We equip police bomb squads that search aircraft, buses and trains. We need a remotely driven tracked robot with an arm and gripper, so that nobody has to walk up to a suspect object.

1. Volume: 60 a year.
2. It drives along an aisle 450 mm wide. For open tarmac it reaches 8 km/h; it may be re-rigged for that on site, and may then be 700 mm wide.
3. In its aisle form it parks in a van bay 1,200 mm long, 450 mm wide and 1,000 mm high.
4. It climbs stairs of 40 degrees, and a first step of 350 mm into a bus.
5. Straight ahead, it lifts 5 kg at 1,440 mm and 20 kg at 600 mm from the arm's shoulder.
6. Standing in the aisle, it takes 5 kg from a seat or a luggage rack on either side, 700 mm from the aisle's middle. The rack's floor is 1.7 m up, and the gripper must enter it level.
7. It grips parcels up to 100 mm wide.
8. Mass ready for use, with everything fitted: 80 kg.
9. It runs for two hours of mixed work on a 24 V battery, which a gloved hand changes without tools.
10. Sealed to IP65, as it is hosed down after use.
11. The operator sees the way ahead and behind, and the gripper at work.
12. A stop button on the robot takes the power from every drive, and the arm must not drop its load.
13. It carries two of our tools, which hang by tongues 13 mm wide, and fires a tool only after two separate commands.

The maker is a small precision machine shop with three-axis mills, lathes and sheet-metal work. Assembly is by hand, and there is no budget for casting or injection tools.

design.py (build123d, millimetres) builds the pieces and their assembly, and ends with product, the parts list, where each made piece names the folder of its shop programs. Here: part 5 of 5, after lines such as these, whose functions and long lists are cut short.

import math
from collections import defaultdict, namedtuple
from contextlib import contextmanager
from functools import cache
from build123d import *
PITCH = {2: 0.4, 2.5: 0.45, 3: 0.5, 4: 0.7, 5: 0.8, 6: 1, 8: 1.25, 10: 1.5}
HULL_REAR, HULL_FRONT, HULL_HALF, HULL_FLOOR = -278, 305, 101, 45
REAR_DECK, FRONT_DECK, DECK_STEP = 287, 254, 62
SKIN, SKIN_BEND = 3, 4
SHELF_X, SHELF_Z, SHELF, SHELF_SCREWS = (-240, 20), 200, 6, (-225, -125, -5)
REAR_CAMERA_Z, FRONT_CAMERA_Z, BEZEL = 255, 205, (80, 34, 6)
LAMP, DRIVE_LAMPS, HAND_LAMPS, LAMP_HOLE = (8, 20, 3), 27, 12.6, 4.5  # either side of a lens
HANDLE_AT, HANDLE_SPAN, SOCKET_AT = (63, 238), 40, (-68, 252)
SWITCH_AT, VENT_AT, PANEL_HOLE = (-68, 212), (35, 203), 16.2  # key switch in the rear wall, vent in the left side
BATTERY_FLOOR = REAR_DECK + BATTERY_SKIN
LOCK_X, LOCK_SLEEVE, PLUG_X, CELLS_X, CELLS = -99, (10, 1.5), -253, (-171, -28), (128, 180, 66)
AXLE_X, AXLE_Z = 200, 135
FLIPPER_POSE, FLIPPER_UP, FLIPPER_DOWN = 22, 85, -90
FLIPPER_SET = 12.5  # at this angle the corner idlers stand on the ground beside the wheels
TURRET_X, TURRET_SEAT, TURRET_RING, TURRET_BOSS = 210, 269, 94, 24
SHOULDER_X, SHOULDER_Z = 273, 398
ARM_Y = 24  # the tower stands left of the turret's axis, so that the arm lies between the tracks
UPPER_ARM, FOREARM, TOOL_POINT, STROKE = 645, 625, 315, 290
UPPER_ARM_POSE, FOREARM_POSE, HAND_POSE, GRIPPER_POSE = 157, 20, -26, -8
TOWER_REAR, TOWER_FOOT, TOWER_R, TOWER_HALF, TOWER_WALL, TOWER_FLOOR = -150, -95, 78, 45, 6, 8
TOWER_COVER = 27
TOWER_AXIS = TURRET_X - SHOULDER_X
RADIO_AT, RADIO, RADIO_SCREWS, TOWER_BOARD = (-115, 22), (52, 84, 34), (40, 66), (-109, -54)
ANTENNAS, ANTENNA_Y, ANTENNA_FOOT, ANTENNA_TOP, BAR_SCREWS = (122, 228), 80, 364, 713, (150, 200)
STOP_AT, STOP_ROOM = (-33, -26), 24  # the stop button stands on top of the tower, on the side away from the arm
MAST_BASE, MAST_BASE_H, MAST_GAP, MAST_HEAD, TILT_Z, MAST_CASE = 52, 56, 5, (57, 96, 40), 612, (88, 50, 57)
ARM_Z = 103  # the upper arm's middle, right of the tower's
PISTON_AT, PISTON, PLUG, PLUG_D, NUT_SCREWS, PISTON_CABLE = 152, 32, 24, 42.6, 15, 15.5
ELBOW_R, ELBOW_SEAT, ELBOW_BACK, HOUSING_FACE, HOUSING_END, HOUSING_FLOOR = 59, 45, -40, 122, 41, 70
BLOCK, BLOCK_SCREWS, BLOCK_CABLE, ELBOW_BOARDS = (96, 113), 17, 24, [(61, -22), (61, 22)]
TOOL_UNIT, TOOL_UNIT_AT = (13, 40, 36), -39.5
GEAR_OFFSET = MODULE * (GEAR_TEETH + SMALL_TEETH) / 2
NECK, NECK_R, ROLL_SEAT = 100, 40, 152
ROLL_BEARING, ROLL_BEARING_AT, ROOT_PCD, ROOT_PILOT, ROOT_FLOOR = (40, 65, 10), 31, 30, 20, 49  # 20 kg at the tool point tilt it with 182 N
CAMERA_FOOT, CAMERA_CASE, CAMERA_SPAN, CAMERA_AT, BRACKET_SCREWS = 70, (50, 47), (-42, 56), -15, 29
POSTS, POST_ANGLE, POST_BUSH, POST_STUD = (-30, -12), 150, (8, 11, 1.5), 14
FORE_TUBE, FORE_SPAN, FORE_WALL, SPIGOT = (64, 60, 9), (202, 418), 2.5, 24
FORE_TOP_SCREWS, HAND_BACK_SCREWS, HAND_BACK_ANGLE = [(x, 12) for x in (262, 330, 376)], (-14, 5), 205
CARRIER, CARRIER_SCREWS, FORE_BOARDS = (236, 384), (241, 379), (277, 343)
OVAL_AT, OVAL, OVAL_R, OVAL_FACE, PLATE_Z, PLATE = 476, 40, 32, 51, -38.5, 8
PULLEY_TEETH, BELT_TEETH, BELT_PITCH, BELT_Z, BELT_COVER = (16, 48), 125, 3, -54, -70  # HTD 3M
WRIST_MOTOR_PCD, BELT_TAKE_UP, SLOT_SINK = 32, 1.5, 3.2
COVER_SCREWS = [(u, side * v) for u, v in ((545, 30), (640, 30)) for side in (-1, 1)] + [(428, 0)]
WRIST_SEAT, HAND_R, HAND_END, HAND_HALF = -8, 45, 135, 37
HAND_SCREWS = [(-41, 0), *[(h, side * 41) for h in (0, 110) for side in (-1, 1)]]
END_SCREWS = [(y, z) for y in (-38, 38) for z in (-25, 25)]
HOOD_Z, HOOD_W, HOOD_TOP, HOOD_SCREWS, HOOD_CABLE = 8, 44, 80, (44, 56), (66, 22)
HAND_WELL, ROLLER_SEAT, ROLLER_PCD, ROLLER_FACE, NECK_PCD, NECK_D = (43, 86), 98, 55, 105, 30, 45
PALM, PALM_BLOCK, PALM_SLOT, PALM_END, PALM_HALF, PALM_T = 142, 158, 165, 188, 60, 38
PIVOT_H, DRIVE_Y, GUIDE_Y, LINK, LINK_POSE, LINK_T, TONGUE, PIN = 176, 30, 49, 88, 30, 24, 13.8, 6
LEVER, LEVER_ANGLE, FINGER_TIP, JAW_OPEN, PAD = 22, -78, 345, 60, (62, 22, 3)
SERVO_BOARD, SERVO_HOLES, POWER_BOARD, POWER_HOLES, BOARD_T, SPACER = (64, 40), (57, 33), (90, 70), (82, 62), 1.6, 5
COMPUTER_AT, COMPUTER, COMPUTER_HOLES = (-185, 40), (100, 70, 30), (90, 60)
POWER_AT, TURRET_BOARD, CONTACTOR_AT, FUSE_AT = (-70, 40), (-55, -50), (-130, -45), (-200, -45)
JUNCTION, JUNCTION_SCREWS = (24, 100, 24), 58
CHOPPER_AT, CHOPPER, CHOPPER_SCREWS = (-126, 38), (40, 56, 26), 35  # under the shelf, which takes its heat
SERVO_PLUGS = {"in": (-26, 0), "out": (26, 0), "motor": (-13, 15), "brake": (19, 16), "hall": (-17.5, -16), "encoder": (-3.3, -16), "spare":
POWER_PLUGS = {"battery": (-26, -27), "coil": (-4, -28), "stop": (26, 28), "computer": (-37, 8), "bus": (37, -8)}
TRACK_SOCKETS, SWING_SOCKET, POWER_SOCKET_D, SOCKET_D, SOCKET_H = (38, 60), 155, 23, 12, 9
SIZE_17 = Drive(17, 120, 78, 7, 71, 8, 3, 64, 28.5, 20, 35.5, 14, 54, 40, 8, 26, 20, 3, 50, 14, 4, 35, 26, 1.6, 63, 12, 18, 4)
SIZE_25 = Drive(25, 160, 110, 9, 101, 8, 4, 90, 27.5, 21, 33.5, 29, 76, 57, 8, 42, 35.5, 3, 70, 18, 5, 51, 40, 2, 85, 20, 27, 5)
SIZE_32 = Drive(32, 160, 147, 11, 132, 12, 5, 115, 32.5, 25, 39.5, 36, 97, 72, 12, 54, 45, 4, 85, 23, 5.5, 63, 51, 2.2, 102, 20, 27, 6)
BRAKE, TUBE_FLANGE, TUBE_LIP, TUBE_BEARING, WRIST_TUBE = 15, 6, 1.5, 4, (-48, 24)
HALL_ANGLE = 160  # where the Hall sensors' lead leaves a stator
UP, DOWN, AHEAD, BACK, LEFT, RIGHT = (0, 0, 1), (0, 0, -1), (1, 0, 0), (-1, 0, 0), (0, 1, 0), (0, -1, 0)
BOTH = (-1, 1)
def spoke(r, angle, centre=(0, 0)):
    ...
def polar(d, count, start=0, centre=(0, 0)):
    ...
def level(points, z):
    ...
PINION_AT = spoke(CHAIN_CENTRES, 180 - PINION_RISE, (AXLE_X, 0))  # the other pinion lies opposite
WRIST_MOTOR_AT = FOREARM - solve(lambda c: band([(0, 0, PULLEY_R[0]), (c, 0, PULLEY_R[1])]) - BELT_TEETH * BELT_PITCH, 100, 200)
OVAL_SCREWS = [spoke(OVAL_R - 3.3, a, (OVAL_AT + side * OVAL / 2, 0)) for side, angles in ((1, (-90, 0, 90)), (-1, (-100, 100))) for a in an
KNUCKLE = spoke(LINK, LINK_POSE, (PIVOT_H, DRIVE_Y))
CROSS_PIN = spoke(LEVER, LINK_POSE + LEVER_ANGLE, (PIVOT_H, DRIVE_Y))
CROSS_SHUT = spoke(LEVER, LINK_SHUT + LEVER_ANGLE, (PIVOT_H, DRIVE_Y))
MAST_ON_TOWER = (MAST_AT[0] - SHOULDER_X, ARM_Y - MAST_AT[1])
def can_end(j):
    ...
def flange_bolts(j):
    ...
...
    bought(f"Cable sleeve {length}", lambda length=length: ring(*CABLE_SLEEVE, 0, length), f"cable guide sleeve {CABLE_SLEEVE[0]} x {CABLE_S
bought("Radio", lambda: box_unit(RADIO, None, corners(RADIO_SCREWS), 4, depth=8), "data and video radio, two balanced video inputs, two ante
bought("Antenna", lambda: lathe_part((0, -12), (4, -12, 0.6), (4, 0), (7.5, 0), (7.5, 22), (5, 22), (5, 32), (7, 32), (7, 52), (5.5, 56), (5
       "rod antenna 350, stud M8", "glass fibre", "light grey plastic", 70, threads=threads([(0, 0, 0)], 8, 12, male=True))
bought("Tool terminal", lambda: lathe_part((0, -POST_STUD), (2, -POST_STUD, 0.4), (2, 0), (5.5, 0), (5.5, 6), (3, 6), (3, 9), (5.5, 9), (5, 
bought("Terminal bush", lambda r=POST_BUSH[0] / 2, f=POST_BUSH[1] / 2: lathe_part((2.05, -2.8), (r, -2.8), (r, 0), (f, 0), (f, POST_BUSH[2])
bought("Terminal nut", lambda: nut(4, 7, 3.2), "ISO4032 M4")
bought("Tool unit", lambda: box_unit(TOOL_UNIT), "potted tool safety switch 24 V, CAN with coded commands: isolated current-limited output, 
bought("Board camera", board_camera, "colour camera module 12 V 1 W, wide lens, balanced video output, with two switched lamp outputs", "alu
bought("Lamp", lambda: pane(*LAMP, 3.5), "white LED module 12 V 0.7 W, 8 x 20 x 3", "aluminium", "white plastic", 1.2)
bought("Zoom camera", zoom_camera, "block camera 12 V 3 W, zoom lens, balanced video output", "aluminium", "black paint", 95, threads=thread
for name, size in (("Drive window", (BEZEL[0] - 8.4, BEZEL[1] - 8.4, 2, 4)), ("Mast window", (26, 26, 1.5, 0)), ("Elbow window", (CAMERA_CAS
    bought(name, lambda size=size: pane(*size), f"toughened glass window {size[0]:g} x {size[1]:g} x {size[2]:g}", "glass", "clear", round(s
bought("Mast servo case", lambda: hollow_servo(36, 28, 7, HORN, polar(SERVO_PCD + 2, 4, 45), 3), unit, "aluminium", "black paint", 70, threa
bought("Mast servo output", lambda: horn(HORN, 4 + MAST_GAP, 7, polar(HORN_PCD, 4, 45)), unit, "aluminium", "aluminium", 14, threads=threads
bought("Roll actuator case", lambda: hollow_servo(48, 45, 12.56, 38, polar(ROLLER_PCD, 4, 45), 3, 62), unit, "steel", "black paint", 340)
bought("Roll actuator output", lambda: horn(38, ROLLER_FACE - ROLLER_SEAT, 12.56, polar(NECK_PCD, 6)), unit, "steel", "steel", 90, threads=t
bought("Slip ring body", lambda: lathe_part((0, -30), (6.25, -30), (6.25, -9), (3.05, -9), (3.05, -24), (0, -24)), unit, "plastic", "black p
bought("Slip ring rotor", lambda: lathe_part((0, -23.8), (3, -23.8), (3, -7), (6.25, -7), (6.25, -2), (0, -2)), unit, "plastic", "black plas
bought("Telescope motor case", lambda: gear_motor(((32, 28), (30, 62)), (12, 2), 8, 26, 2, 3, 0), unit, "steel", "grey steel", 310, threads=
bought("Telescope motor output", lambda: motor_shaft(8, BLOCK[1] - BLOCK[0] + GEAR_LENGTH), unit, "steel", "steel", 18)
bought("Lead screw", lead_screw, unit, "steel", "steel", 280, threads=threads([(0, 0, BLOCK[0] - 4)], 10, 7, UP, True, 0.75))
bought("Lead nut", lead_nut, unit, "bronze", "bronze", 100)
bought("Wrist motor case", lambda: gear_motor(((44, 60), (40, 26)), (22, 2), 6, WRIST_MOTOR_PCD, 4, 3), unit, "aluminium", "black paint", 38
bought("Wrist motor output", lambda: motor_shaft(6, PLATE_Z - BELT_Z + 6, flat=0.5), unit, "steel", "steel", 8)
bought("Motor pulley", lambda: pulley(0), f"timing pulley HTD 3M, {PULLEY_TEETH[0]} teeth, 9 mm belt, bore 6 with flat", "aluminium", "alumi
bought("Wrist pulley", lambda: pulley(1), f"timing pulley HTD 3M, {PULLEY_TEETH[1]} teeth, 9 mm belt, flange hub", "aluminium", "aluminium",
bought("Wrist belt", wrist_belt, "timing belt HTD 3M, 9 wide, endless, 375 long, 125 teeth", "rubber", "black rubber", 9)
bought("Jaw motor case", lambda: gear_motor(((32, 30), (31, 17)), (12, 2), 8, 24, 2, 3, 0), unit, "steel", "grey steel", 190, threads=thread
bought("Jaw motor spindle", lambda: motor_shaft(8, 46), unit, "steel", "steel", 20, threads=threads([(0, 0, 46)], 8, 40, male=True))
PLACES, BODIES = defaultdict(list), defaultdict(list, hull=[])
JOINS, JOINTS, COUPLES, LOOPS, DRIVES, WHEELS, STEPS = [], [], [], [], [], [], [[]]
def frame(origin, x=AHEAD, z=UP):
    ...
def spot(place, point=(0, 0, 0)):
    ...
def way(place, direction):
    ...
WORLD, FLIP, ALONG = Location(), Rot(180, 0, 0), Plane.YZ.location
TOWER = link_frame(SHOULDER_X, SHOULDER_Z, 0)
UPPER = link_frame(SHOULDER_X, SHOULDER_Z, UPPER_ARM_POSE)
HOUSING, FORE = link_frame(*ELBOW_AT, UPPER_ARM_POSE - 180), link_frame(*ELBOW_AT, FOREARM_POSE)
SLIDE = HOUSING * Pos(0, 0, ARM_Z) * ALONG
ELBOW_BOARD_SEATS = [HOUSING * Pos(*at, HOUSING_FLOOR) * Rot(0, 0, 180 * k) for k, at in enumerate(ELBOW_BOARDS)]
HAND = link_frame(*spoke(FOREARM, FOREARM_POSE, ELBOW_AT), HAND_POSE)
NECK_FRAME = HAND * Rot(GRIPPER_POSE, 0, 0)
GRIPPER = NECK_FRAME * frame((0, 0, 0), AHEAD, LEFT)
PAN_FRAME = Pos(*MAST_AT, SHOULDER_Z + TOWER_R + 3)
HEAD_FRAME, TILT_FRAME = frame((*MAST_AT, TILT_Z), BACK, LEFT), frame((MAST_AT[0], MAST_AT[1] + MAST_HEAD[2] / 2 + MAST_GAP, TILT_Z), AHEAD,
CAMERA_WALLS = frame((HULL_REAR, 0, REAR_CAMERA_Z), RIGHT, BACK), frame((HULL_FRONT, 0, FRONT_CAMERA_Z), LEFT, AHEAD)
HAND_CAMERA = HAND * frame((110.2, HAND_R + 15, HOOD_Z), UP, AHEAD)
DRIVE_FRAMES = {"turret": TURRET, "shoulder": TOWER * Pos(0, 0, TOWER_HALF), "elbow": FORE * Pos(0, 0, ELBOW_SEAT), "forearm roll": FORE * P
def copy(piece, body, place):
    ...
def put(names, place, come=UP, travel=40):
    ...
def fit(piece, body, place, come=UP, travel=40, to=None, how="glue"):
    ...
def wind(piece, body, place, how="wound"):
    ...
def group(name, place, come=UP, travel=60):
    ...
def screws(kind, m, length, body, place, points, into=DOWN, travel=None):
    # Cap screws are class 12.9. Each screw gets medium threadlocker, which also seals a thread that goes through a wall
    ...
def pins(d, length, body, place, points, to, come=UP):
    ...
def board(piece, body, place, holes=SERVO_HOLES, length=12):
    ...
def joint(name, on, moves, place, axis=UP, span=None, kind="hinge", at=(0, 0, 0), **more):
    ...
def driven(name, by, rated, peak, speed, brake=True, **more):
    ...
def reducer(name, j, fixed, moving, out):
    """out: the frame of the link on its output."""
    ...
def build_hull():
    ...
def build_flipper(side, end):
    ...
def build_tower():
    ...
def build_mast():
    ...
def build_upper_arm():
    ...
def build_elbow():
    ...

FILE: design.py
def build_forearm():
    j, roll, back = SIZE_17, DRIVE_FRAMES["forearm roll"], PLATE_Z - PLATE
    root = fit("Forearm root", "forearm", roll, UP, 30)
    fit("Cable bush 12", "forearm", roll * Pos(0, 0, ROOT_FLOOR), UP, 50, root)
    screws("Cap", 4, 20, "forearm", roll, level(ROOT_BOLTS, ROOT_FLOOR), travel=30)
    joint("forearm roll", "elbow", "forearm", roll, span=(-180, 180), at=(0, 0, ROLL_BEARING_AT + ROLL_BEARING[2] / 2))
    fit("Forearm tube", "forearm", FORE, AHEAD, 30, root)
    with group("forearm boards", FORE, AHEAD, 190):
        carrier = FORE * Pos(0, 0, FORE_WALL - FORE_TUBE[1] / 2)
        fit("Board carrier", "forearm", carrier)
        for x in FORE_BOARDS:
            board("Servo board", "forearm", carrier * Pos(x, 0, 4), length=10)
    screws("Countersunk", 3, 6, "forearm", FORE, [(x, 0, -FORE_TUBE[1] / 2) for x in CARRIER_SCREWS], UP)
    fit("Wrist motor housing", "forearm", FORE, AHEAD, 30)  # only screwed, so that the boards slide out
    for x in (FORE_SPAN[0] + SPIGOT / 2, FORE_SPAN[1] - SPIGOT / 2):
        for points, into in spigot_screws(x):
            screws("Countersunk", 3, 8, "forearm", FORE, points, into)
    screws("Button", 3, 4, "forearm", FORE, [(x, FORE_TUBE[0] / 2, z) for x, z in FORE_TOP_SCREWS], RIGHT)
    fit("Oval cap", "forearm", FORE, UP, 15)
    for points, into in oval_cap_screws():
        screws("Countersunk", 3, 10, "forearm", FORE, points, into)
    wrist, face, out = DRIVE_FRAMES["wrist"], FORE * Pos(WRIST_MOTOR_AT, 0, PLATE_Z) * FLIP, HAND * Pos(0, 0, WRIST_SEAT)
    with group("wrist plate", FORE, DOWN, 90):
        fit("Wrist plate", "forearm", FORE)
        motor = put([copy("Wrist motor case", "forearm", face), copy("Wrist motor output", "wrist motor", face * Rot(0, 0, -PULLEY_PHASES[0]))], face, DOWN, 30)
        screws("Cap", 3, 10, "forearm", face, level(polar(WRIST_MOTOR_PCD, 4, 45), PLATE - SLOT_SINK))
        small = fit("Motor pulley", "wrist motor", FORE * Pos(WRIST_MOTOR_AT, 0, 0) * Rot(0, 0, PULLEY_PHASES[0]), DOWN, 20, motor[1])
        big_place = FORE * Pos(FOREARM, 0, 0) * Rot(0, 0, PULLEY_PHASES[1])
        reducer("wrist", j, "forearm", "hand", out)
        PLACES["Reducer 17 input"][-1] = big_place * Pos(0, 0, WRIST_SEAT)
        screws("Cap", j.m, 12, "forearm", wrist, level(flange_bolts(j), j.flange))
        big = fit("Wrist pulley", "wrist rotor", big_place, DOWN, 25)
        screws("Cap", 3, 10, "wrist rotor", big_place, level(input_bolts(j), BELT_Z + 5), UP, 20)
        belt = wind("Wrist belt", "forearm", FORE)
    screws("Countersunk", 4, 16, "forearm", FORE, level(OVAL_SCREWS, back), UP)
    fit("Belt cover", "forearm", FORE, DOWN, 30)
    screws("Cap", 3, 16, "forearm", FORE, level(COVER_SCREWS, back - 11.5), UP, 30)
    joint("wrist motor", "forearm", "wrist motor", face, DOWN)
    joint("wrist", "forearm", "hand", wrist, span=(FOREARM_POSE - HAND_POSE - 120, FOREARM_POSE - HAND_POSE + 95), at=(0, 0, 12))
    COUPLES.append({"follows": "wrist motor", "drive": "wrist rotor", "between": [small, big], "belt": belt})
    driven("wrist", motor, 51, 70, 45)  # 0.22 N m x 3 x 0.95 x 120 x 0.7, held to the reducer's limits

def build_hand():
    j, roller = SIZE_17, HAND * Pos(ROLLER_SEAT, 0, 0) * ALONG
    with group("hand", HAND, UP, 90):
        housing = fit("Hand housing", "hand", HAND)
        screws("Button", 3, 4, "hand", HAND, [(*spoke(HAND_R, HAND_BACK_ANGLE), z) for z in HAND_BACK_SCREWS], (*spoke(-1, HAND_BACK_ANGLE), 0))
        fit("Wrist cable tube", "hand", HAND * Pos(0, 0, WRIST_SEAT), DOWN, 90, housing)
    screws("Cap", j.m, 10, "hand", HAND, level(output_bolts(j), WRIST_SEAT + j.out + 5))
    with group("gripper roll", roller, UP, 90):
        actuator = put([copy("Roll actuator case", "hand", roller), copy("Roll actuator output", "gripper", roller * Rot(0, 0, GRIPPER_POSE))], roller)
        JOINS.extend([part, host, "glue"] for part, host in zip(put([copy("Slip ring body", "hand", roller), copy("Slip ring rotor", "gripper", roller)], roller, DOWN, 50), actuator))
    screws("Cap", 3, 10, "hand", roller, level(polar(ROLLER_PCD, 4, 45), 4))
    fit("Gripper neck", "gripper", NECK_FRAME * ALONG)
    screws("Cap", 3, 10, "gripper", NECK_FRAME * ALONG, level(polar(NECK_PCD, 6), ROLLER_FACE + 4))
    end = HAND * Pos(HAND_END, 0, 0) * ALONG
    with group("hand end", end, UP, 30):
        fit("Neck seal", "hand", end, DOWN, 10, fit("Hand end plate", "hand", end), "press")
    screws("Countersunk", 3, 10, "hand", end, level(END_SCREWS, 5))
    fit("Hand cover", "hand", HAND * Pos(0, 0, HAND_HALF), UP, 10)
    screws("Countersunk", 3, 8, "hand", HAND, level(HAND_SCREWS, HAND_HALF + 2.5))
    with group("hand camera", HAND, LEFT, 10):
        hood = fit("Camera hood", "hand", HAND)
        camera = fit("Board camera", "hand", HAND_CAMERA, UP, 50, hood)
        for side in BOTH:  # their pins plug into the camera's face
            fit("Lamp", "hand", HAND_CAMERA * Pos(side * HAND_LAMPS, 0, 0), UP, 15, camera)
        fit("Hand window", "hand", HAND * Pos(116.4, (HAND_R + HOOD_TOP - 1) / 2, HOOD_Z) * ALONG, UP, 10, hood)
    screws("Cap", 3, 12, "hand", HAND, [(h, HAND_R + 6, HOOD_Z - 8) for h in HOOD_SCREWS], RIGHT, 30)
    joint("gripper roll", "hand", "gripper", roller)
    driven("gripper roll", actuator, 10, 18, 90)
    with group("gripper", GRIPPER, AHEAD, 50):
        palm, face = fit("Gripper body", "gripper", GRIPPER), GRIPPER * Pos(PALM_SLOT - 5, 0, 0) * ALONG
        motor = put([copy("Jaw motor case", "gripper", face), copy("Jaw motor spindle", "jaw spindle", face)], face, DOWN, 70)
        screws("Countersunk", 3, 10, "gripper", face, level(polar(24, 2), 5))
        cross = fit("Crosshead", "crosshead", GRIPPER * Pos(CROSS_PIN[0], 0, 0), AHEAD, 25)
        for name, half in (("left", GRIPPER), ("right", GRIPPER * FLIP)):
            lever, guide, finger = name + " lever", name + " guide", name + " finger"
            pivots = [half * Pos(PIVOT_H, y, 0) * Rot(0, 0, LINK_POSE) for y in (DRIVE_Y, GUIDE_Y)]
            link = fit("Drive link", lever, pivots[0], AHEAD)
            pins(5, LINK_T, lever, half, [(*CROSS_PIN, -LINK_T / 2)], link)
            fit("Guide link", guide, pivots[1], AHEAD)
            pins(PIN, 36, "gripper", half, [(PIVOT_H, y, -18) for y in (DRIVE_Y, GUIDE_Y)], palm)
            knuckle = half * Pos(*KNUCKLE, 0)
            jaw = fit("Finger", finger, knuckle, AHEAD)
            pins(PIN, LINK_T, finger, knuckle, [(0, y, -LINK_T / 2) for y in (0, GUIDE_Y - DRIVE_Y)], jaw)
            fit("Finger pad", finger, half * frame((FINGER_TIP - PAD[0] / 2 - 1, JAW_OPEN + PAD[2], 0), AHEAD, RIGHT), UP, 10, jaw)
            for part, on, place in ((lever, "gripper", pivots[0]), (guide, "gripper", pivots[1]), (finger, lever, knuckle)):
                joint(part, on, part, place)
            LOOPS.extend([{"between": [guide, finger], "at": spot(knuckle, (0, GUIDE_Y - DRIVE_Y, 0)), "axis": way(half, UP)},
                          {"between": ["crosshead", lever], "type": "slot", "at": spot(half, (*CROSS_PIN, 0)), "axis": way(half, UP), "along": way(half, LEFT)}])
    for side in BOTH:
        screws("Cap", 4, 8, "gripper", GRIPPER, [(PALM + 7, 0, side * 26.5)], (0, 0, -side))
    joint("jaws", "gripper", "crosshead", GRIPPER, AHEAD, (round(CROSS_SHUT[0] - CROSS_PIN[0], 2), 0), "slide", (CROSS_PIN[0], 0, 0))
    joint("jaw spindle", "gripper", "jaw spindle", face)
    COUPLES.append({"follows": "jaw spindle", "drive": "jaws", "ratio": -360 / PITCH[8], "between": [motor[1], cross]})
    driven("jaws", motor, 1900, 3200, 3, False)  # on the crosshead: 200 N at each finger when open, 240 when shut; the spindle locks itself


def build():
    build_hull()
    for side in (1, -1):
        for end in BOTH:
            build_flipper(side, end)
    build_tower()
    build_mast()
    build_upper_arm()
    build_elbow()
    build_forearm()
    build_hand()


def copies(piece):
    shape = PIECES[piece][0]()
    return [place * shape for place in PLACES[piece]]


# Wiring

def on(body, place, *points):
    return [(body, Vector(spot(place, p))) for p in points]


def cable(d, *runs):
    """Straight runs between the points, joined by bends of three diameters' radius."""
    bodies, at = zip(*[p for run in runs for p in run])
    ways = [(b - a).normalized() for a, b in zip(at, at[1:])]
    through = [(bodies[0], at[0], ways[0])]
    for body, p, a, b in zip(bodies[1:], at[1:], ways, ways[1:]):
        reach = 3.05 * d * math.tan(math.radians(a.get_angle(b)) / 2)
        reach = max(reach, 2) if reach > 0.01 else 0
        through += [step for step in ((body, p - a * reach, a), (body, p + b * reach, b))[:1 + (reach > 0)] if (step[1] - through[-1][1]).length > 1]
    through = [step for step in through if (step[1] - at[-1]).length > 1] + [(bodies[-1], at[-1], ways[-1])]
    return {"d": d, "finish": "black rubber", "through": [[body, [round(v, 2) for v in p], [round(v, 4) for v in w]] for body, p, w in through]}


def plug(body, seat_frame, name, rise, plugs=SERVO_PLUGS):
    """The way down into a board's socket."""
    return on(body, seat_frame, (*plugs[name], SPACER + BOARD_T + rise), (*plugs[name], SPACER + BOARD_T))


def drive_leads(name, j, body, drop):
    """The ways out of a joint's motor, brake, encoder and Hall sensors, to a level that lies drop below the brake."""
    end, at = can_end(j), DRIVE_FRAMES[name]
    starts = {"motor": (*lead_at(j), end + 2.5), "brake": (*spoke(j.rotor / 2 + 9, 205), end - BRAKE), "encoder": (j.rotor / 2 + 3, 0, end - BRAKE - 6), "hall": (*lead_at(j, HALL_ANGLE), end + 2.5)}
    return {lead: on(body, at, p, (*p[:2], end - BRAKE - drop[k])) for k, (lead, p) in enumerate(starts.items())}


def hull_cables():
    def hull(*points):
        return on("hull", WORLD, *points)

    deck, floor = SHELF_Z + SHELF, BATTERY_FLOOR
    box, high = deck + JUNCTION[2], REAR_DECK - 10
    power, turret = Pos(*POWER_AT, deck), Pos(*TURRET_BOARD, deck)
    (fx, fy), (cx, cy), (sy, sz), top = FUSE_AT, CONTACTOR_AT, SWITCH_AT, deck + COMPUTER[2]
    leads = drive_leads("turret", SIZE_25, "hull", (14, 8, 14, 11))
    back, gap = CELLS_X[0] - CELLS[0] / 2, CELLS[1] / 2 + 4.5
    runs = [cable(7, hull((PLUG_X + 12, 0, floor + 16), (back, 0, floor + 16))),
            cable(7, hull((CELLS_X[0] + CELLS[0] / 2, 40, floor + 45), (CELLS_X[1] - CELLS[0] / 2, 40, floor + 45))),
            cable(7, hull((PLUG_X, 0, floor + 25), (PLUG_X, 0, floor + 50), (PLUG_X, gap, floor + 50), (-125, gap, floor + 50), (CELLS_X[1] - CELLS[0] / 2 + 8, CELLS[1] / 2 + 3.3, floor + 50))),
            cable(7, hull((PLUG_X + 7.8, -7.8, high), (fx - 8, fy, high), (fx - 8, fy, deck + 22))),
            cable(7, hull((fx + 9, fy, deck + 22), (fx + 9, fy, high), (cx - 10, cy, high), (cx - 10, cy, deck + 46))),
            cable(7, hull((cx + 10, cy, deck + 46), (cx + 10, cy, high), (0, -40, high), (0, -40, box))),
            cable(7, hull((PLUG_X + 11, 0, high), (-150, -14, high), (0, -20, high), (0, -20, box))),
            cable(2, hull((back, -30, floor + 20), (PLUG_X, -30, floor + 20), (PLUG_X, -12, floor + 20))),
            cable(2, hull((CELLS_X[1] - CELLS[0] / 2, -60, floor + 50), (LOCK_X, -60, floor + 50), (LOCK_X, -gap, floor + 50), (PLUG_X, -gap, floor + 50), (PLUG_X, -8, floor + 50), (PLUG_X, -8, floor + 25))),
            cable(3, hull((PLUG_X + 7.8, 7.8, high), (-200, 53, high), (-200, 53, top))),
            cable(5, hull((CHOPPER_AT[0] + CHOPPER[0] / 2, 20, SHELF_Z - 14), (-90, 20, SHELF_Z - 14), (-90, 20, AXLE_Z), (-6, 20, AXLE_Z), (-6, 20, deck))),
            cable(3, hull((fx - 10, fy - 10, deck + 14), (fx - 10, sy + 2, deck + 14), (HULL_REAR + 30, sy + 2, sz + 3))),
            cable(3, hull((HULL_REAR + 30, sy - 4, sz), (-200, sy - 4, deck + 16), (-102, sy - 4, deck + 16), (-102, -40, deck + 26)), plug("hull", power, "battery", 26, POWER_PLUGS)),
            cable(2.5, hull((cx + 19, cy + 8, deck + 38), (-80, cy + 8, deck + 38)), plug("hull", power, "coil", 31, POWER_PLUGS)),
            cable(3, hull((COMPUTER_AT[0] + 39, 48, top - 3)), plug("hull", power, "computer", 20.4, POWER_PLUGS)),
            cable(3, hull((0, 32, box), (0, 32, box + 12)), plug("hull", power, "bus", 29.4, POWER_PLUGS)),
            cable(4, hull((-160, 20, top), (-160, 20, top + 22), (0, 10, top + 22), (0, 10, box))),
            cable(5, hull((0, -3, box), (0, -3, box + 16)), plug("hull", turret, "in", 33.4)),
            cable(2.5, hull((HULL_REAR + SKIN + 32, 8, REAR_CAMERA_Z), (-210, 20, REAR_CAMERA_Z), (-210, 20, top))),
            cable(3, hull((HULL_REAR + 20, *SOCKET_AT), (-238, *SOCKET_AT), (-230, 0, top + 8), (-215, 34, top + 14), (-215, 34, top))),
            cable(2.5, hull((HULL_FRONT - SKIN - 32, 8, FRONT_CAMERA_Z), (258, 8, FRONT_CAMERA_Z), (250, 62, FRONT_CAMERA_Z), (60, 62, FRONT_CAMERA_Z), (18, 44, top + 28), (-175, 44, top + 28), (-175, 44, top))),
            cable(4, leads["motor"], hull((130, -16, 177), (80, -60, 215), (30, -66, 240)), plug("hull", turret, "motor", 27)),
            cable(2, leads["brake"], hull((130, -28, 186), (80, -68, 215), (30, -72, 234)), plug("hull", turret, "brake", 20)),
            cable(2, leads["encoder"], hull((215, -17, 177), (180, -21, 177), (135, -34, 184), (80, -74, 215), (30, -77, 234)), plug("hull", turret, "encoder", 20)),
            cable(2, leads["hall"], hull((130, -8, 183), (80, -52, 220), (30, -60, 237)), plug("hull", turret, "hall", 24))]
    runs += [cable(1.5, on("hull", wall, (side * DRIVE_LAMPS, 0, 1), (side * DRIVE_LAMPS, 0, -12), (side * 17, 0, -12))) for wall in CAMERA_WALLS for side in BOTH]
    for ahead in BOTH:
        for side in BOTH:
            socket, z = ahead * (AXLE_X - 44 - SOCKET_H), AXLE_Z + ahead * side * PINION_AT[1]
            runs.append(cable(8, hull((ahead * 6, side * TRACK_SOCKETS[0], deck), (ahead * 6, side * TRACK_SOCKETS[0], AXLE_Z), (socket, side * TRACK_SOCKETS[0], AXLE_Z))))
            runs.append(cable(4.5, hull(*[(x, side * TRACK_SOCKETS[1], h) for x, h in ((socket, AXLE_Z), (ahead * 128, AXLE_Z), (ahead * 98, z), (ahead * (PINION_AT[0] + 20 + SOCKET_H), z))])))
    return runs


def tower_cables():
    def tower(*points):
        return on("tower", TOWER, *points)

    seat_frame, low = TOWER * Pos(*TOWER_BOARD, TOWER_HALF - TOWER_FLOOR) * FLIP, TURRET_SEAT + can_end(SIZE_25) - BRAKE - 7
    leads, back, radio = drive_leads("shoulder", SIZE_32, "tower", (14, 10, 14, 10)), -TOWER_HALF - TOWER_COVER, TOWER_HALF - TOWER_FLOOR - RADIO[2]
    mast, pan = (MAST_ON_TOWER[0], MAST_ON_TOWER[1]), MAST_BASE_H - 4 - 28
    runs = [cable(5.5, on("hull", WORLD, (6, 0, SHELF_Z + SHELF), (6, 0, AXLE_Z), (90, 0, AXLE_Z), (135, 0, low - 17), (TURRET_X, 0, low - 17), (TURRET_X, 0, low + 5)),
                  tower((TOWER_AXIS, TOWER_FOOT - 5, ARM_Y), (TOWER_AXIS, -68, ARM_Y), (-80, -62, -20)), plug("tower", seat_frame, "in", 50.4)),
            cable(2.5, on("hull", WORLD, (6, 6, SHELF_Z + SHELF), (6, 6, AXLE_Z), (90, 6, AXLE_Z), (135, 6, low - 17), (TURRET_X, 6, low - 17), (TURRET_X, 6, low + 5)),
                  tower((TOWER_AXIS, TOWER_FOOT - 5, ARM_Y - 6), (TOWER_AXIS, -50, ARM_Y - 6), (-75, -30, radio - 12), (-94, 4, radio - 12), (-94, 4, radio))),
            cable(3, plug("hull", Pos(*POWER_AT, SHELF_Z + SHELF), "stop", 38, POWER_PLUGS)[::-1],
                  on("hull", WORLD, (23.5, 24, 250.6), (23.5, -6, 215), (23.5, -6, AXLE_Z), (90, -6, AXLE_Z), (135, -6, low - 17), (TURRET_X, -6, low - 17), (TURRET_X, -6, low + 5)),
                  tower((TOWER_AXIS, TOWER_FOOT - 5, ARM_Y + 6), (TOWER_AXIS, -56, ARM_Y + 6), (TOWER_AXIS, -10, STOP_AT[1]), (TOWER_AXIS, 53, STOP_AT[1]), (STOP_AT[0] - 8, 53, STOP_AT[1]))),
            cable(4, leads["motor"], tower((-70, -20, -58.5)), plug("tower", seat_frame, "motor", 70.4)),
            cable(2, leads["brake"], tower((-60, -50, -50)), plug("tower", seat_frame, "brake", 60.4)),
            cable(2, leads["encoder"], tower((22, 30, -58.5), (-50, 20, -50)), plug("tower", seat_frame, "encoder", 50)),
            cable(2, leads["hall"], tower((-70, 0, -54.5)), plug("tower", seat_frame, "hall", 56)),
            cable(3, tower((-95, -12, radio), (-95, -12, radio - 12)), plug("tower", seat_frame, "spare", 39.4)),
            cable(3, plug("tower", seat_frame, "spare", 48)[::-1], tower((-88, 40, radio - 20), (mast[0] + 4, 58, mast[1] - 2)), on("tower", PAN_FRAME, (3, 2, 3), (10, 2, 13), (10, 2, pan))),
            cable(3, plug("tower", seat_frame, "spare", 44)[::-1], tower((-78, 26, radio - 16), (-80, 42, mast[1]), (mast[0] + 3.5, 62, mast[1] + 1.2)), on("tower", PAN_FRAME, (1, -1, 6), (1, -1, pan + 2)),
                  on("mast head", PAN_FRAME, (1, -1, MAST_BASE_H + MAST_GAP + 4), (1, -1, TILT_Z - 18 - SHOULDER_Z - TOWER_R - 3))),
            cable(1.8, tower((-102, 54, radio), (-102, 54, radio - 7), (-87, 54, radio - 7), (-87, 62, radio + 4), (mast[0], 70, mast[1] - 1.5)), on("tower", PAN_FRAME, (-1.2, 1.2, 6), (-1.2, 1.2, pan + 2)),
                  on("mast head", HEAD_FRAME, (1.2, HEAD_FOOT + 14, 1.2), (0, -30, -16.5), (0, 0, -16.5), (0, 0, -8)), on("mast camera", TILT_FRAME, (0, 0, 4), (0, 0, 13)))]
    for k, ((x, y), rod) in enumerate(zip(ANTENNA_LEADS, ANTENNAS)):
        rod -= SHOULDER_X
        runs.append(cable(2.5, tower((-130 + 14 * k, 5, radio), (-130 + 14 * k, 5, -48 + 12 * k), (x, y, -52 + 12 * k), (x, y, -ANTENNA_Y - 2), (rod, y, -ANTENNA_Y), (rod, ANTENNA_BAR_Y - 6, -ANTENNA_Y))))
    return runs

def arm_cables():
    def sleeve(*points):
        return on("sleeve", HOUSING, *points)

    def elbow(*points):
        return on("elbow", FORE, *points)

    def fore(*points):
        return on("forearm", FORE, *points)

    def through_elbow(x, y, rise):
        """Along the elbow's hollow shaft, from the cap's side."""
        return elbow((x, y, -38)) + on("sleeve", FORE, (x, y, HOUSING_FLOOR - 4), (x, y, HOUSING_FLOOR + rise))

    def through_roll(y, z, x):
        return elbow((x, y, z), (ROLL_SEAT - 80, y, z)) + fore((ROLL_SEAT + ROOT_FLOOR + 5, y, z))

    def service_loop(x):
        """A turn and a half in the forearm's root: with it the boards draw out of the tube, plugged in."""
        return fore(*[(x + 2 * k, *spoke(19, 270 + 45 * k)) for k in range(13)])

    def hairpin(y, z, end):
        """The same slack for a lead that is too thick to be coiled there: out and back over the boards."""
        return fore((CARRIER[0], y / 2, 0), (FORE_BOARDS[0] - 15, y, z), (end, y, z), (end, -y, z), (FORE_BOARDS[0] + 12, -y, z))

    tower_board = TOWER * Pos(*TOWER_BOARD, TOWER_HALF - TOWER_FLOOR) * FLIP
    slide_board, elbow_board = ELBOW_BOARD_SEATS
    roll_board, wrist_board = (FORE * Pos(x, 0, FORE_WALL - FORE_TUBE[1] / 2 + 4) for x in FORE_BOARDS)
    leads, roll = drive_leads("elbow", SIZE_25, "elbow", (19, 12, 14, 12)), drive_leads("forearm roll", SIZE_17, "elbow", (16, 10, 14, 13))
    coil = [(*spoke(18, -90 - 45 * k), z) for k, z in enumerate((600, 584, 576, *range(572, 521, -1), 518, 510, 494))]  # it stretches as the telescope runs out
    motor, under, hole = WRIST_MOTOR_AT - 22, BELT_Z - 11, OVAL_AT - 26
    unit = TOOL_UNIT_AT + TOOL_UNIT[0] / 2
    bow = [(sum(FORE_BOARDS) / 2 + side * 14.5, 0, z) for side in BOTH for z in (24, 4)[::side]]
    runs = [cable(5.5, plug("tower", tower_board, "out", 86)[::-1], on("tower", TOWER, (-40, -24, -66.8), (0, 0, -66.8), (0, 0, -46)), on("upper arm", UPPER, (0, 0, 70), (0, 0, ARM_Z - 12)), on("upper arm", SLIDE, *coil[:28]),
                  on("sleeve", SLIDE, *coil[28:], (0, -PISTON_CABLE, 474), (0, -PISTON_CABLE, PISTON_AT - 10.5), (0, -BLOCK_CABLE, BLOCK[1] + 18.5), (0, -BLOCK_CABLE, BLOCK[0] - 10)), sleeve((68, -4, 100)), plug("sleeve", slide_board, "in", 23.4)),
            cable(5, plug("sleeve", slide_board, "out", 30)[::-1], plug("sleeve", elbow_board, "in", 30)),
            cable(4, sleeve((BLOCK[0] - 90, -6, ARM_Z + GEAR_OFFSET), (-22, -6, ARM_Z + GEAR_OFFSET), (-22, -16, ARM_Z + 3), (20, -16, ARM_Z + 3)), plug("sleeve", slide_board, "motor", 29.4)),
            cable(2, sleeve((BLOCK[0] - 90, 6, ARM_Z + GEAR_OFFSET), (-12, 6, ARM_Z + GEAR_OFFSET), (-12, -30, ARM_Z + 7)), plug("sleeve", slide_board, "encoder", 33.4)),
            cable(2.5, sleeve((unit, -14, HOUSING_FLOOR + 28), (0, -26, HOUSING_FLOOR + 28)), plug("sleeve", slide_board, "spare", 21.4)),
            cable(4, leads["motor"], elbow((-5, 0, -52)), through_elbow(-5, 0, 30), plug("sleeve", elbow_board, "motor", 23.4)),
            cable(2, leads["brake"], elbow((-2, -5.5, -47)), through_elbow(-2, -5.5, 37), plug("sleeve", elbow_board, "brake", 28)),
            cable(2, leads["encoder"], elbow((2.5, -5.5, -47)), through_elbow(2.5, -5.5, 24), plug("sleeve", elbow_board, "encoder", 17.4)),
            cable(2, leads["hall"], elbow((3, 5.5, -44)), through_elbow(3, 5.5, 20), plug("sleeve", elbow_board, "hall", 13.4)),
            cable(2.5, elbow((CAMERA_AT, CAMERA_FOOT + 3, 0), (CAMERA_AT, 44.5, 0), (CAMERA_AT, 44.5, -30), (-10, 30, -49), (-1.5, 5.5, -49)), through_elbow(-1.5, 5.5, 41), plug("sleeve", elbow_board, "spare", 30)),
            cable(5, plug("sleeve", elbow_board, "out", 18)[::-1], through_elbow(3, 0, 24.6)[::-1], elbow((3, 0, -58), (33, 0, -55), (47, 0, -30)), through_roll(1.5, 0, 52), hairpin(20, 23, 350), plug("forearm", roll_board, "in", 37)),
            cable(3, roll["motor"], through_roll(-3, 0, 61), hairpin(-10, 14, 350), plug("forearm", roll_board, "motor", 30)),
            cable(1.8, roll["brake"], through_roll(-1, -3.6, 65), service_loop(221.3), plug("forearm", roll_board, "brake", 36)),
            cable(1.8, roll["encoder"], through_roll(-1, 3.6, 63), service_loop(223.4), plug("forearm", roll_board, "encoder", 36)),
            cable(1.8, roll["hall"], through_roll(1.8, -3.5, 64), service_loop(225.5), plug("forearm", roll_board, "hall", 30)),
            cable(4.5, plug("forearm", roll_board, "out", 10)[::-1], fore(*bow), plug("forearm", wrist_board, "in", 10)),
            cable(4, plug("forearm", wrist_board, "motor", 26)[::-1], fore((420, 0, 9), (motor, 0, 9))),
            *[cable(2, plug("forearm", wrist_board, lead, 33)[::-1], fore((392, y, 16), (motor + 1.5, y, 16))) for lead, y in (("brake", 8), ("encoder", -8))],
            cable(4.5, plug("forearm", wrist_board, "out", 16)[::-1], fore((hole, -1, -1), (hole, -1, under), (FOREARM + 0.5, -1, under)), on("hand", FORE, (FOREARM + 0.5, -1, 14), (FOREARM + 0.5, -1, 29)),
                  on("hand", HAND, (24, 0, 29), (38, 0, 20.5), (ROLLER_SEAT - 45, 0, 20.5))),
            cable(2, plug("forearm", wrist_board, "spare", 12)[::-1], fore((hole, 3.5, -5), (hole, 3.5, under), (FOREARM, 3.2, under)), on("hand", FORE, (FOREARM, 3.2, 14), (FOREARM, 3.2, 23)),
                  on("hand", HAND, (40, 28, HOOD_CABLE[1]), (HOOD_CABLE[0], 28, HOOD_CABLE[1]), (HOOD_CABLE[0], 58, HOOD_CABLE[1]), (78.2, 58, HOOD_CABLE[1] - 2))),
            cable(2, on("hand", HAND, (ROLLER_SEAT - 45, 14, 0), (45, 14, 0), (45, 0, 0), (ROLLER_SEAT - 30, 0, 0))),
            cable(3, on("gripper", HAND, (ROLLER_SEAT - 2, 0, 0), (PALM_SLOT - 52, 0, 0)))]
    for k, z in enumerate(POSTS):
        tip = ELBOW_R + POST_BUSH[2] - POST_STUD + 0.5
        stud, gap, bore = spoke(tip, POST_ANGLE + 2.5), spoke(tip, POST_ANGLE + 12 + 4 * k), spoke(6.5, 135 + 90 * k)
        runs.append(cable(1.5, elbow((*stud, z), (*gap, z), (*gap, -43), (*bore, -43 - k)), through_elbow(*bore, 16 + 3 * k), sleeve((unit, 4 + 6 * k, HOUSING_FLOOR + 16 + 3 * k))))
    return runs


def flippers(angle):
    return {f"{end} {side} flipper": angle for end in ("front", "rear") for side in ("left", "right")}


if __name__ == "__main__":
    build()
    assembly = Compound(children=[
        *copies("Side plate right"),  # Side plate right
        *copies("Side plate left"),  # Side plate left
        *copies("Tower"),  # Tower
        *copies("Pedestal"),  # Pedestal
        *copies("Shoulder ring"),  # Shoulder ring
        *copies("Magazine plate"),  # Magazine plate
        *copies("Motor eccentric"),  # Motor eccentric
        *copies("Front deck"),  # Front deck
        *copies("Camera bezel"),  # Camera bezel
        *copies("Battery rear end"),  # Battery rear end
        *copies("Battery front end"),  # Battery front end
        *copies("Lock wing"),  # Lock wing
        *copies("Tower cover"),  # Tower cover
        *copies("Antenna bar"),  # Antenna bar
        *copies("Mast plate"),  # Mast plate
        *copies("Mast base"),  # Mast base
        *copies("Mast head"),  # Mast head
        *copies("Mast head cover"),  # Mast head cover
        *copies("Mast camera case"),  # Mast camera case
        *copies("Mast camera cover"),  # Mast camera cover
        *copies("Shoulder housing"),  # Shoulder housing
        *copies("Shoulder cover"),  # Shoulder cover
        *copies("Sleeve flange"),  # Sleeve flange
        *copies("Elbow housing"),  # Elbow housing
        *copies("Elbow barrel"),  # Elbow barrel
        *copies("Elbow cap"),  # Elbow cap
        *copies("Camera bracket"),  # Camera bracket
        *copies("Forearm root"),  # Forearm root
        *copies("Wrist motor housing"),  # Wrist motor housing
        *copies("Oval cap"),  # Oval cap
        *copies("Wrist plate"),  # Wrist plate
        *copies("Hand housing"),  # Hand housing
        *copies("Hand cover"),  # Hand cover
        *copies("Hand end plate"),  # Hand end plate
        *copies("Slew housing"),  # Slew housing
        *copies("Sleeve strip"),  # Sleeve strip
        *copies("Roll housing"),  # Roll housing
        *copies("Roll cap"),  # Roll cap
        *copies("Shelf"),  # Shelf
        *copies("Long tool fork"),  # Long tool fork
        *copies("Short tool fork"),  # Short tool fork
        *copies("Inner tube"),  # Inner tube
        *copies("Bearing block"),  # Bearing block
        *copies("Bearing retainer"),  # Bearing retainer
        *copies("Board carrier"),  # Board carrier
        *copies("Gripper neck"),  # Gripper neck
        *copies("Wrist cable tube"),  # Wrist cable tube
        *copies("Lock sleeve"),  # Lock sleeve
        *copies("Piston"),  # Piston
        *copies("Slew clamp"),  # Slew clamp
        *copies("Battery cleat"),  # Battery cleat
        *copies("Motor can 17"),  # Motor can 17
        *copies("Motor can 25"),  # Motor can 25
        *copies("Motor can 32"),  # Motor can 32
        *copies("Rotor hub 17"),  # Rotor hub 17
        *copies("Rotor hub 25"),  # Rotor hub 25
        *copies("Rotor hub 32"),  # Rotor hub 32
        *copies("Cable tube 17"),  # Cable tube 17
        *copies("Cable tube 25"),  # Cable tube 25
        *copies("Cable tube 32"),  # Cable tube 32
        *copies("Tube flange 17"),  # Tube flange 17
        *copies("Tube flange 25"),  # Tube flange 25
        *copies("Tube flange 32"),  # Tube flange 32
        *copies("Tube carrier 17"),  # Tube carrier 17
        *copies("Tube carrier 25"),  # Tube carrier 25
        *copies("Tube carrier 32"),  # Tube carrier 32
        *copies("Wheel hub"),  # Wheel hub
        *copies("Rim half"),  # Rim half
        *copies("Gripper body"),  # Gripper body
        *copies("Tower back plate"),  # Tower back plate
        *copies("Rail post"),  # Rail post
        *copies("Drive sprocket"),  # Drive sprocket
        *copies("Inner wheel"),  # Inner wheel
        *copies("Cheek"),  # Cheek
        *copies("Belly pan"),  # Belly pan
        *copies("Rear lid"),  # Rear lid
        *copies("Battery tray"),  # Battery tray
        *copies("Battery cover"),  # Battery cover
        *copies("Sleeve"),  # Sleeve
        *copies("Collar"),  # Collar
        *copies("Forearm tube"),  # Forearm tube
        *copies("Skid"),  # Skid
        *copies("Step wall"),  # Step wall
        *copies("Flipper arm"),  # Flipper arm
        *copies("Flipper blade"),  # Flipper blade
        *copies("Flipper hub"),  # Flipper hub
        *copies("Chain wheel"),  # Chain wheel
        *copies("Coupling driver 17"),  # Coupling driver 17
        *copies("Coupling driver 25"),  # Coupling driver 25
        *copies("Roll journal"),  # Roll journal
        *copies("Drive link"),  # Drive link
        *copies("Guide link"),  # Guide link
        *copies("Finger"),  # Finger
        *copies("Idler disc"),  # Idler disc
        *copies("Slide rail"),  # Slide rail
        *copies("Slide strip"),  # Slide strip
        *copies("Slide shoe"),  # Slide shoe
        *copies("Guide bush"),  # Guide bush
        *copies("Idler axle"),  # Idler axle
        *copies("Drive shaft"),  # Drive shaft
        *copies("Screw gear"),  # Screw gear
        *copies("Motor pinion"),  # Motor pinion
        *copies("Crosshead"),  # Crosshead
        *copies("Coupling cross 17"),  # Coupling cross 17
        *copies("Coupling cross 25"),  # Coupling cross 25
        *copies("Floor shim"),  # Floor shim
        *copies("Side shim"),  # Side shim
        *copies("Hump cover"),  # Hump cover
        *copies("Belt cover"),  # Belt cover
        *copies("Elbow camera case"),  # Elbow camera case
        *copies("Camera hood"),  # Camera hood
        *copies("Track"),  # Track
        *copies("Finger pad"),  # Finger pad
        *copies("Lid gasket"),  # Lid gasket
        *copies("Corner plug"),  # Corner plug
        *copies("Servo board"),  # Servo board
        *copies("Power board"),  # Power board
        *copies("Reducer 17 housing"),  # Reducer 17 housing
        *copies("Reducer 17 output"),  # Reducer 17 output
        *copies("Reducer 17 input"),  # Reducer 17 input
        *copies("Stator 17"),  # Stator 17
        *copies("Rotor 17"),  # Rotor 17
        *copies("Brake 17 body"),  # Brake 17 body
        *copies("Brake 17 disc"),  # Brake 17 disc
        *copies("Encoder ring 17"),  # Encoder ring 17
        *copies("Reducer 25 housing"),  # Reducer 25 housing
        *copies("Reducer 25 output"),  # Reducer 25 output
        *copies("Reducer 25 input"),  # Reducer 25 input
        *copies("Stator 25"),  # Stator 25
        *copies("Rotor 25"),  # Rotor 25
        *copies("Brake 25 body"),  # Brake 25 body
        *copies("Brake 25 disc"),  # Brake 25 disc
        *copies("Elbow brake body"),  # Elbow brake body
        *copies("Elbow brake disc"),  # Elbow brake disc
        *copies("Encoder ring 25"),  # Encoder ring 25
        *copies("Reducer 32 housing"),  # Reducer 32 housing
        *copies("Reducer 32 output"),  # Reducer 32 output
        *copies("Reducer 32 input"),  # Reducer 32 input
        *copies("Stator 32"),  # Stator 32
        *copies("Rotor 32"),  # Rotor 32
        *copies("Brake 32 body"),  # Brake 32 body
        *copies("Brake 32 disc"),  # Brake 32 disc
        *copies("Encoder ring 32"),  # Encoder ring 32
        *copies("Encoder reader"),  # Encoder reader
        *copies("Swing bearing outer ring"),  # Swing bearing outer ring
        *copies("Swing bearing inner ring"),  # Swing bearing inner ring
        *copies("Shaft bearing inner ring"),  # Shaft bearing inner ring
        *copies("Shaft bearing outer ring"),  # Shaft bearing outer ring
        *copies("Slewing bearing inner ring"),  # Slewing bearing inner ring
        *copies("Slewing bearing outer ring"),  # Slewing bearing outer ring
        *copies("Roll bearing inner ring"),  # Roll bearing inner ring
        *copies("Roll bearing outer ring"),  # Roll bearing outer ring
        *copies("Tube bearing 12 inner ring"),  # Tube bearing 12 inner ring
        *copies("Tube bearing 12 outer ring"),  # Tube bearing 12 outer ring
        *copies("Tube bearing 20 inner ring"),  # Tube bearing 20 inner ring
        *copies("Tube bearing 20 outer ring"),  # Tube bearing 20 outer ring
        *copies("Wheel bearing inner ring"),  # Wheel bearing inner ring
        *copies("Wheel bearing outer ring"),  # Wheel bearing outer ring
        *copies("Idler bearing inner ring"),  # Idler bearing inner ring
        *copies("Idler bearing outer ring"),  # Idler bearing outer ring
        *copies("Screw bearing inner ring"),  # Screw bearing inner ring
        *copies("Screw bearing outer ring"),  # Screw bearing outer ring
        *copies("Track motor case"),  # Track motor case
        *copies("Track motor output"),  # Track motor output
        *copies("Swing motor case"),  # Swing motor case
        *copies("Swing motor output"),  # Swing motor output
        *copies("Chain pinion"),  # Chain pinion
        *copies("Upper chain"),  # Upper chain
        *copies("Lower chain"),  # Lower chain
        *copies("Track cord"),  # Track cord
        *copies("Tyre"),  # Tyre
        *copies("Tyre valve"),  # Tyre valve
        *copies("Wheel bolt"),  # Wheel bolt
        *copies("Circlip"),  # Circlip
        *copies("Shaft seal"),  # Shaft seal
        *copies("Thrust washer"),  # Thrust washer
        *copies("Neck seal"),  # Neck seal
        *copies("Wiper"),  # Wiper
        *copies("Key 6"),  # Key 6
        *copies("Rail knob"),  # Rail knob
        *copies("Handle"),  # Handle
        *copies("Lock nut M6"),  # Lock nut M6
        *copies("Washer M6"),  # Washer M6
        *copies("Screw nut"),  # Screw nut
        *copies("Clinch nut"),  # Clinch nut
        *copies("Guide pin"),  # Guide pin
        *copies("Guide cup"),  # Guide cup
        *copies("Lock rod"),  # Lock rod
        *copies("Spacer"),  # Spacer
        *copies("Panel nut M12"),  # Panel nut M12
        *copies("Panel nut M16"),  # Panel nut M16
        *copies("Panel nut M22"),  # Panel nut M22
        *copies("Service socket"),  # Service socket
        *copies("Stop button"),  # Stop button
        *copies("Key switch"),  # Key switch
        *copies("Vent"),  # Vent
        *copies("Battery vent"),  # Battery vent
        *copies("Battery socket"),  # Battery socket
        *copies("Battery plug"),  # Battery plug
        *copies("Cell block"),  # Cell block
        *copies("Computer"),  # Computer
        *copies("Contactor"),  # Contactor
        *copies("Main fuse"),  # Main fuse
        *copies("Junction box"),  # Junction box
        *copies("Braking chopper"),  # Braking chopper
        *copies("Case screw"),  # Case screw
        *copies("Blanking cap"),  # Blanking cap
        *copies("Grommet"),  # Grommet
        *copies("Cable bush 4.5"),  # Cable bush 4.5
        *copies("Cable bush 7"),  # Cable bush 7
        *copies("Cable bush 12"),  # Cable bush 12
        *copies("Cable bush 20"),  # Cable bush 20
        *copies("Cable sleeve 29"),  # Cable sleeve 29
        *copies("Cable sleeve 60"),  # Cable sleeve 60
        *copies("Radio"),  # Radio
        *copies("Antenna"),  # Antenna
        *copies("Tool terminal"),  # Tool terminal
        *copies("Terminal bush"),  # Terminal bush
        *copies("Terminal nut"),  # Terminal nut
        *copies("Tool unit"),  # Tool unit
        *copies("Board camera"),  # Board camera
        *copies("Lamp"),  # Lamp
        *copies("Zoom camera"),  # Zoom camera
        *copies("Drive window"),  # Drive window
        *copies("Mast window"),  # Mast window
        *copies("Elbow window"),  # Elbow window
        *copies("Hand window"),  # Hand window
        *copies("Mast servo case"),  # Mast servo case
        *copies("Mast servo output"),  # Mast servo output
        *copies("Roll actuator case"),  # Roll actuator case
        *copies("Roll actuator output"),  # Roll actuator output
        *copies("Slip ring body"),  # Slip ring body
        *copies("Slip ring rotor"),  # Slip ring rotor
        *copies("Telescope motor case"),  # Telescope motor case
        *copies("Telescope motor output"),  # Telescope motor output
        *copies("Lead screw"),  # Lead screw
        *copies("Lead nut"),  # Lead nut
        *copies("Wrist motor case"),  # Wrist motor case
        *copies("Wrist motor output"),  # Wrist motor output
        *copies("Motor pulley"),  # Motor pulley
        *copies("Wrist pulley"),  # Wrist pulley
        *copies("Wrist belt"),  # Wrist belt
        *copies("Jaw motor case"),  # Jaw motor case
        *copies("Jaw motor spindle"),  # Jaw motor spindle
        *copies("Cap screw M5x12"),  # Cap screw M5x12
        *copies("Countersunk screw M4x8"),  # Countersunk screw M4x8
        *copies("Countersunk screw M4x16"),  # Countersunk screw M4x16
        *copies("Cap screw M4x20"),  # Cap screw M4x20
        *copies("Button screw M4x16"),  # Button screw M4x16
        *copies("Button screw M3x8"),  # Button screw M3x8
        *copies("Button screw M4x8"),  # Button screw M4x8
        *copies("Button screw M3x12"),  # Button screw M3x12
        *copies("Countersunk screw M3x20"),  # Countersunk screw M3x20
        *copies("Countersunk screw M3x12"),  # Countersunk screw M3x12
        *copies("Button screw M4x10"),  # Button screw M4x10
        *copies("Cap screw M4x12"),  # Cap screw M4x12
        *copies("Countersunk screw M4x10"),  # Countersunk screw M4x10
        *copies("Countersunk screw M3x8"),  # Countersunk screw M3x8
        *copies("Cap screw M4x16"),  # Cap screw M4x16
        *copies("Dowel 6x20"),  # Dowel 6x20
        *copies("Set screw M4x5"),  # Set screw M4x5
        *copies("Hexagon screw M6x25"),  # Hexagon screw M6x25
        *copies("Button screw M6x40"),  # Button screw M6x40
        *copies("Countersunk screw M4x12"),  # Countersunk screw M4x12
        *copies("Button screw M6x12"),  # Button screw M6x12
        *copies("Cap screw M4x60"),  # Cap screw M4x60
        *copies("Dowel 5x12"),  # Dowel 5x12
        *copies("Cap screw M3x45"),  # Cap screw M3x45
        *copies("Cap screw M3x40"),  # Cap screw M3x40
        *copies("Dowel 6x16"),  # Dowel 6x16
        *copies("Countersunk screw M4x20"),  # Countersunk screw M4x20
        *copies("Cap screw M6x20"),  # Cap screw M6x20
        *copies("Button screw M4x14"),  # Button screw M4x14
        *copies("Dowel 6x14"),  # Dowel 6x14
        *copies("Cap screw M4x50"),  # Cap screw M4x50
        *copies("Cap screw M4x45"),  # Cap screw M4x45
        *copies("Cap screw M5x20"),  # Cap screw M5x20
        *copies("Set screw M3x3"),  # Set screw M3x3
        *copies("Button screw M3x35"),  # Button screw M3x35
        *copies("Countersunk screw M3x10"),  # Countersunk screw M3x10
        *copies("Button screw M3x4"),  # Button screw M3x4
        *copies("Cap screw M5x16"),  # Cap screw M5x16
        *copies("Button screw M5x12"),  # Button screw M5x12
        *copies("Button screw M3x6"),  # Button screw M3x6
        *copies("Cap screw M3x16"),  # Cap screw M3x16
        *copies("Set screw M4x4"),  # Set screw M4x4
        *copies("Button screw M3x10"),  # Button screw M3x10
        *copies("Countersunk screw M5x16"),  # Countersunk screw M5x16
        *copies("Set screw M6x12"),  # Set screw M6x12
        *copies("Dowel 4x10"),  # Dowel 4x10
        *copies("Cap screw M3x35"),  # Cap screw M3x35
        *copies("Cap screw M3x50"),  # Cap screw M3x50
        *copies("Cap screw M3x12"),  # Cap screw M3x12
        *copies("Countersunk screw M3x6"),  # Countersunk screw M3x6
        *copies("Cap screw M3x10"),  # Cap screw M3x10
        *copies("Dowel 5x24"),  # Dowel 5x24
        *copies("Dowel 6x36"),  # Dowel 6x36
        *copies("Dowel 6x24"),  # Dowel 6x24
        *copies("Cap screw M4x8"),  # Cap screw M4x8
    ])

    product = {
        "name": "Four-flipper bomb disposal robot",
        "yearly": 60,
        "pieces": {name: entry for name, (_, entry) in PIECES.items()},
        "bodies": dict(BODIES),
        "joins": JOINS,
        "joints": JOINTS,
        "loops": LOOPS,
        "couples": COUPLES,
        "drives": DRIVES,
        # The controller keeps the links apart (the rear right flipper stops at 64 degrees under the parked elbow). From all joints' angles and the load it works out
        # the centre of mass, and keeps it 50 inside what stands on the ground. The load chart holds with the front flippers set down, which carries the support from x = 200 to 358:
        #   5 kg at 1440 ahead bring the centre to x = 267 with the gripper on the ground (285 without wheels), and 20 kg at 600 to x = 192.
        #   With those flippers raised, 5 kg go only 700 ahead (x = 147); the arm goes no further until they are down, and they don't rise until it is back.
        #   Sideways, 5 kg go 1100 from the turret on the wheels (170 of 245) and 800 on the tracks (132 of 185).
        # It refuses any move of the arm that asks more than the rated 30 N m of the forearm roll.
        "tools": [{"on": "Gripper body-1", "at": spot(GRIPPER, (TOOL_POINT, 0, 0)), "payload_kg": 5}],
        "rolls": {"along": AHEAD, "wheels": WHEELS},

        # Supply: two 12 V NiMH blocks in series, 24 V 17 Ah -> 125 A plug and socket; plus to the fuses, minus to the junction box. Each block's thermistor goes over
        #   the plug's signal poles to the computer, which cuts the current back from 45 C and stops at 55 C, or to the charger, which ends the charge on the rise of temperature.
        # Motor rail 24 V: fuse 125 A -> contactor 150 A -> junction box. Tracks and flippers take 96 A at their rated torque; the computer allows a drive its peak for 2 s
        #   and holds the sum to 120 A. What the motors give back and the battery doesn't take (270 W down 30 degrees at 1 m/s) goes into the chopper, at 29.5 V.
        # Stop: the button's first contact opens the contactor's coil. Its second opens the run line, 24 V 0.1 A from the battery's side of the contactor, which alone feeds
        #   each driver's gates and holds its brake switch on: torque goes and all brakes close, whatever the motor rail and the firmware do.
        #   The computer's watchdog has a transistor in series with each contact, and its stop input reads the run line.
        # Logic rail 12 V, 3 A: fuse 5 A -> key switch -> the power board's converter -> computer, and over the bus cables to boards, radio, cameras and lamps.
        # The bus cables carry both rails, the run line, CAN and a video pair. Each servo board fuses what it passes on (10 A), its brake (1 A) and its spare socket (2 A a rail).
        #   CAN is terminated with 120 ohm at its two ends, in the computer and in the jaw motor, and nowhere between.
        #   Their 24 V poles are four strands of 0.5 mm2 on four contacts each as far as board 3 (3.8 A a contact at most), and two strands beyond (5 A); all are insulated for 150 C.
        #   junction box, 30 A slow each -> M23 -> 4 track motors (own drivers, brakes and encoders; 19 A, 46 A peak) -> M12 -> 4 swing motors (likewise; 5 A)
        #   junction box, 10 A -> servo board 1 -> turret motor (8 A peak), Hall sensors, brake and encoder
        #   junction box, 15 A (the computer holds the arm's sum to 14) -> turret tube -> servo board 2 -> shoulder motor (10 A peak, on two contacts a phase), Hall sensors, brake and encoder;
        #     its spare socket's lead branches behind the plug: 12 V and CAN -> radio -> antennas and mast camera; 24 V, run line and CAN -> pan and tilt servos
        #   board 2, 10 A (the computer holds the sum beyond it to that) -> shoulder tube -> coil in the telescope -> board 3 -> telescope motor (4 A) and its encoder; tool unit -> elbow tube -> tool terminals
        #   board 3 -> board 4 -> elbow tube -> elbow motor (8 A peak), Hall sensors, brake, encoder and camera
        #   board 4 -> elbow and roll tubes -> board 5 -> roll motor (4 A), Hall sensors, brake and encoder
        #   board 5 -> board 6 -> wrist motor (6 A peak), its brake and its encoder; wrist tube -> hand camera and lamps, roll actuator -> 2 A fuse -> slip ring -> jaw motor
        #   computer <- front and rear cameras with their lamps, service socket, battery thermistors; power board <- turret tube <- stop button
        # Video is balanced, on a twisted pair that touches no ground, so a line has one source at a time.
        # The computer picks the arm's, whose other input is the mast camera's.
        # The tool unit keeps both terminals shorted and off the supply until two coded commands arm and switch it; a lost link or the run line's fall disarms it.
        # Each run is drawn as one round cable, without its plugs and ties; through a joint it is a bundle of loose strands in a sleeve, threaded with its contacts crimped on,
        #   which then click into the plug
        "cables": hull_cables() + tower_cables() + arm_cables(),
        "order": STEPS[0],
        "show": [{"move": {"roll": 400, "pan": 25, "tilt": 15, **flippers(35)}, "seconds": 1.3},
                 {"move": flippers(FLIPPER_SET - FLIPPER_POSE), "seconds": 0.9},
                 {"move": {"shoulder": -105, "elbow": 20, "wrist": 10, "telescope": 150, "turret": -20}, "seconds": 1.8},
                 {"move": {"jaws": -12}, "seconds": 0.6},
                 {"move": {"shoulder": -60, "elbow": 45, "wrist": 40, "telescope": 290, "turret": 0, "forearm roll": 60, "gripper roll": 120}, "seconds": 1.6}],
        "spec": {
            "grams": 80000,
            "volts": 24,
            "run_hours": 2,
            "ip": 65,  # lid, shafts and telescope have their seals; all other covers, seams and panel parts are bedded on liquid gasket, which isn't drawn
            "loads": [{"on": "Gripper body-1", "newtons": 200, "way": DOWN, "at": spot(GRIPPER, (TOOL_POINT, 0, 0))},  # 20 kg, close in: lifted at the peak of elbow and wrist, carried on their brakes
                      {"joint": "front right flipper", "newton_metres": 200},
                      {"joint": "front right wheel", "newton_metres": 48}],
        },
    }
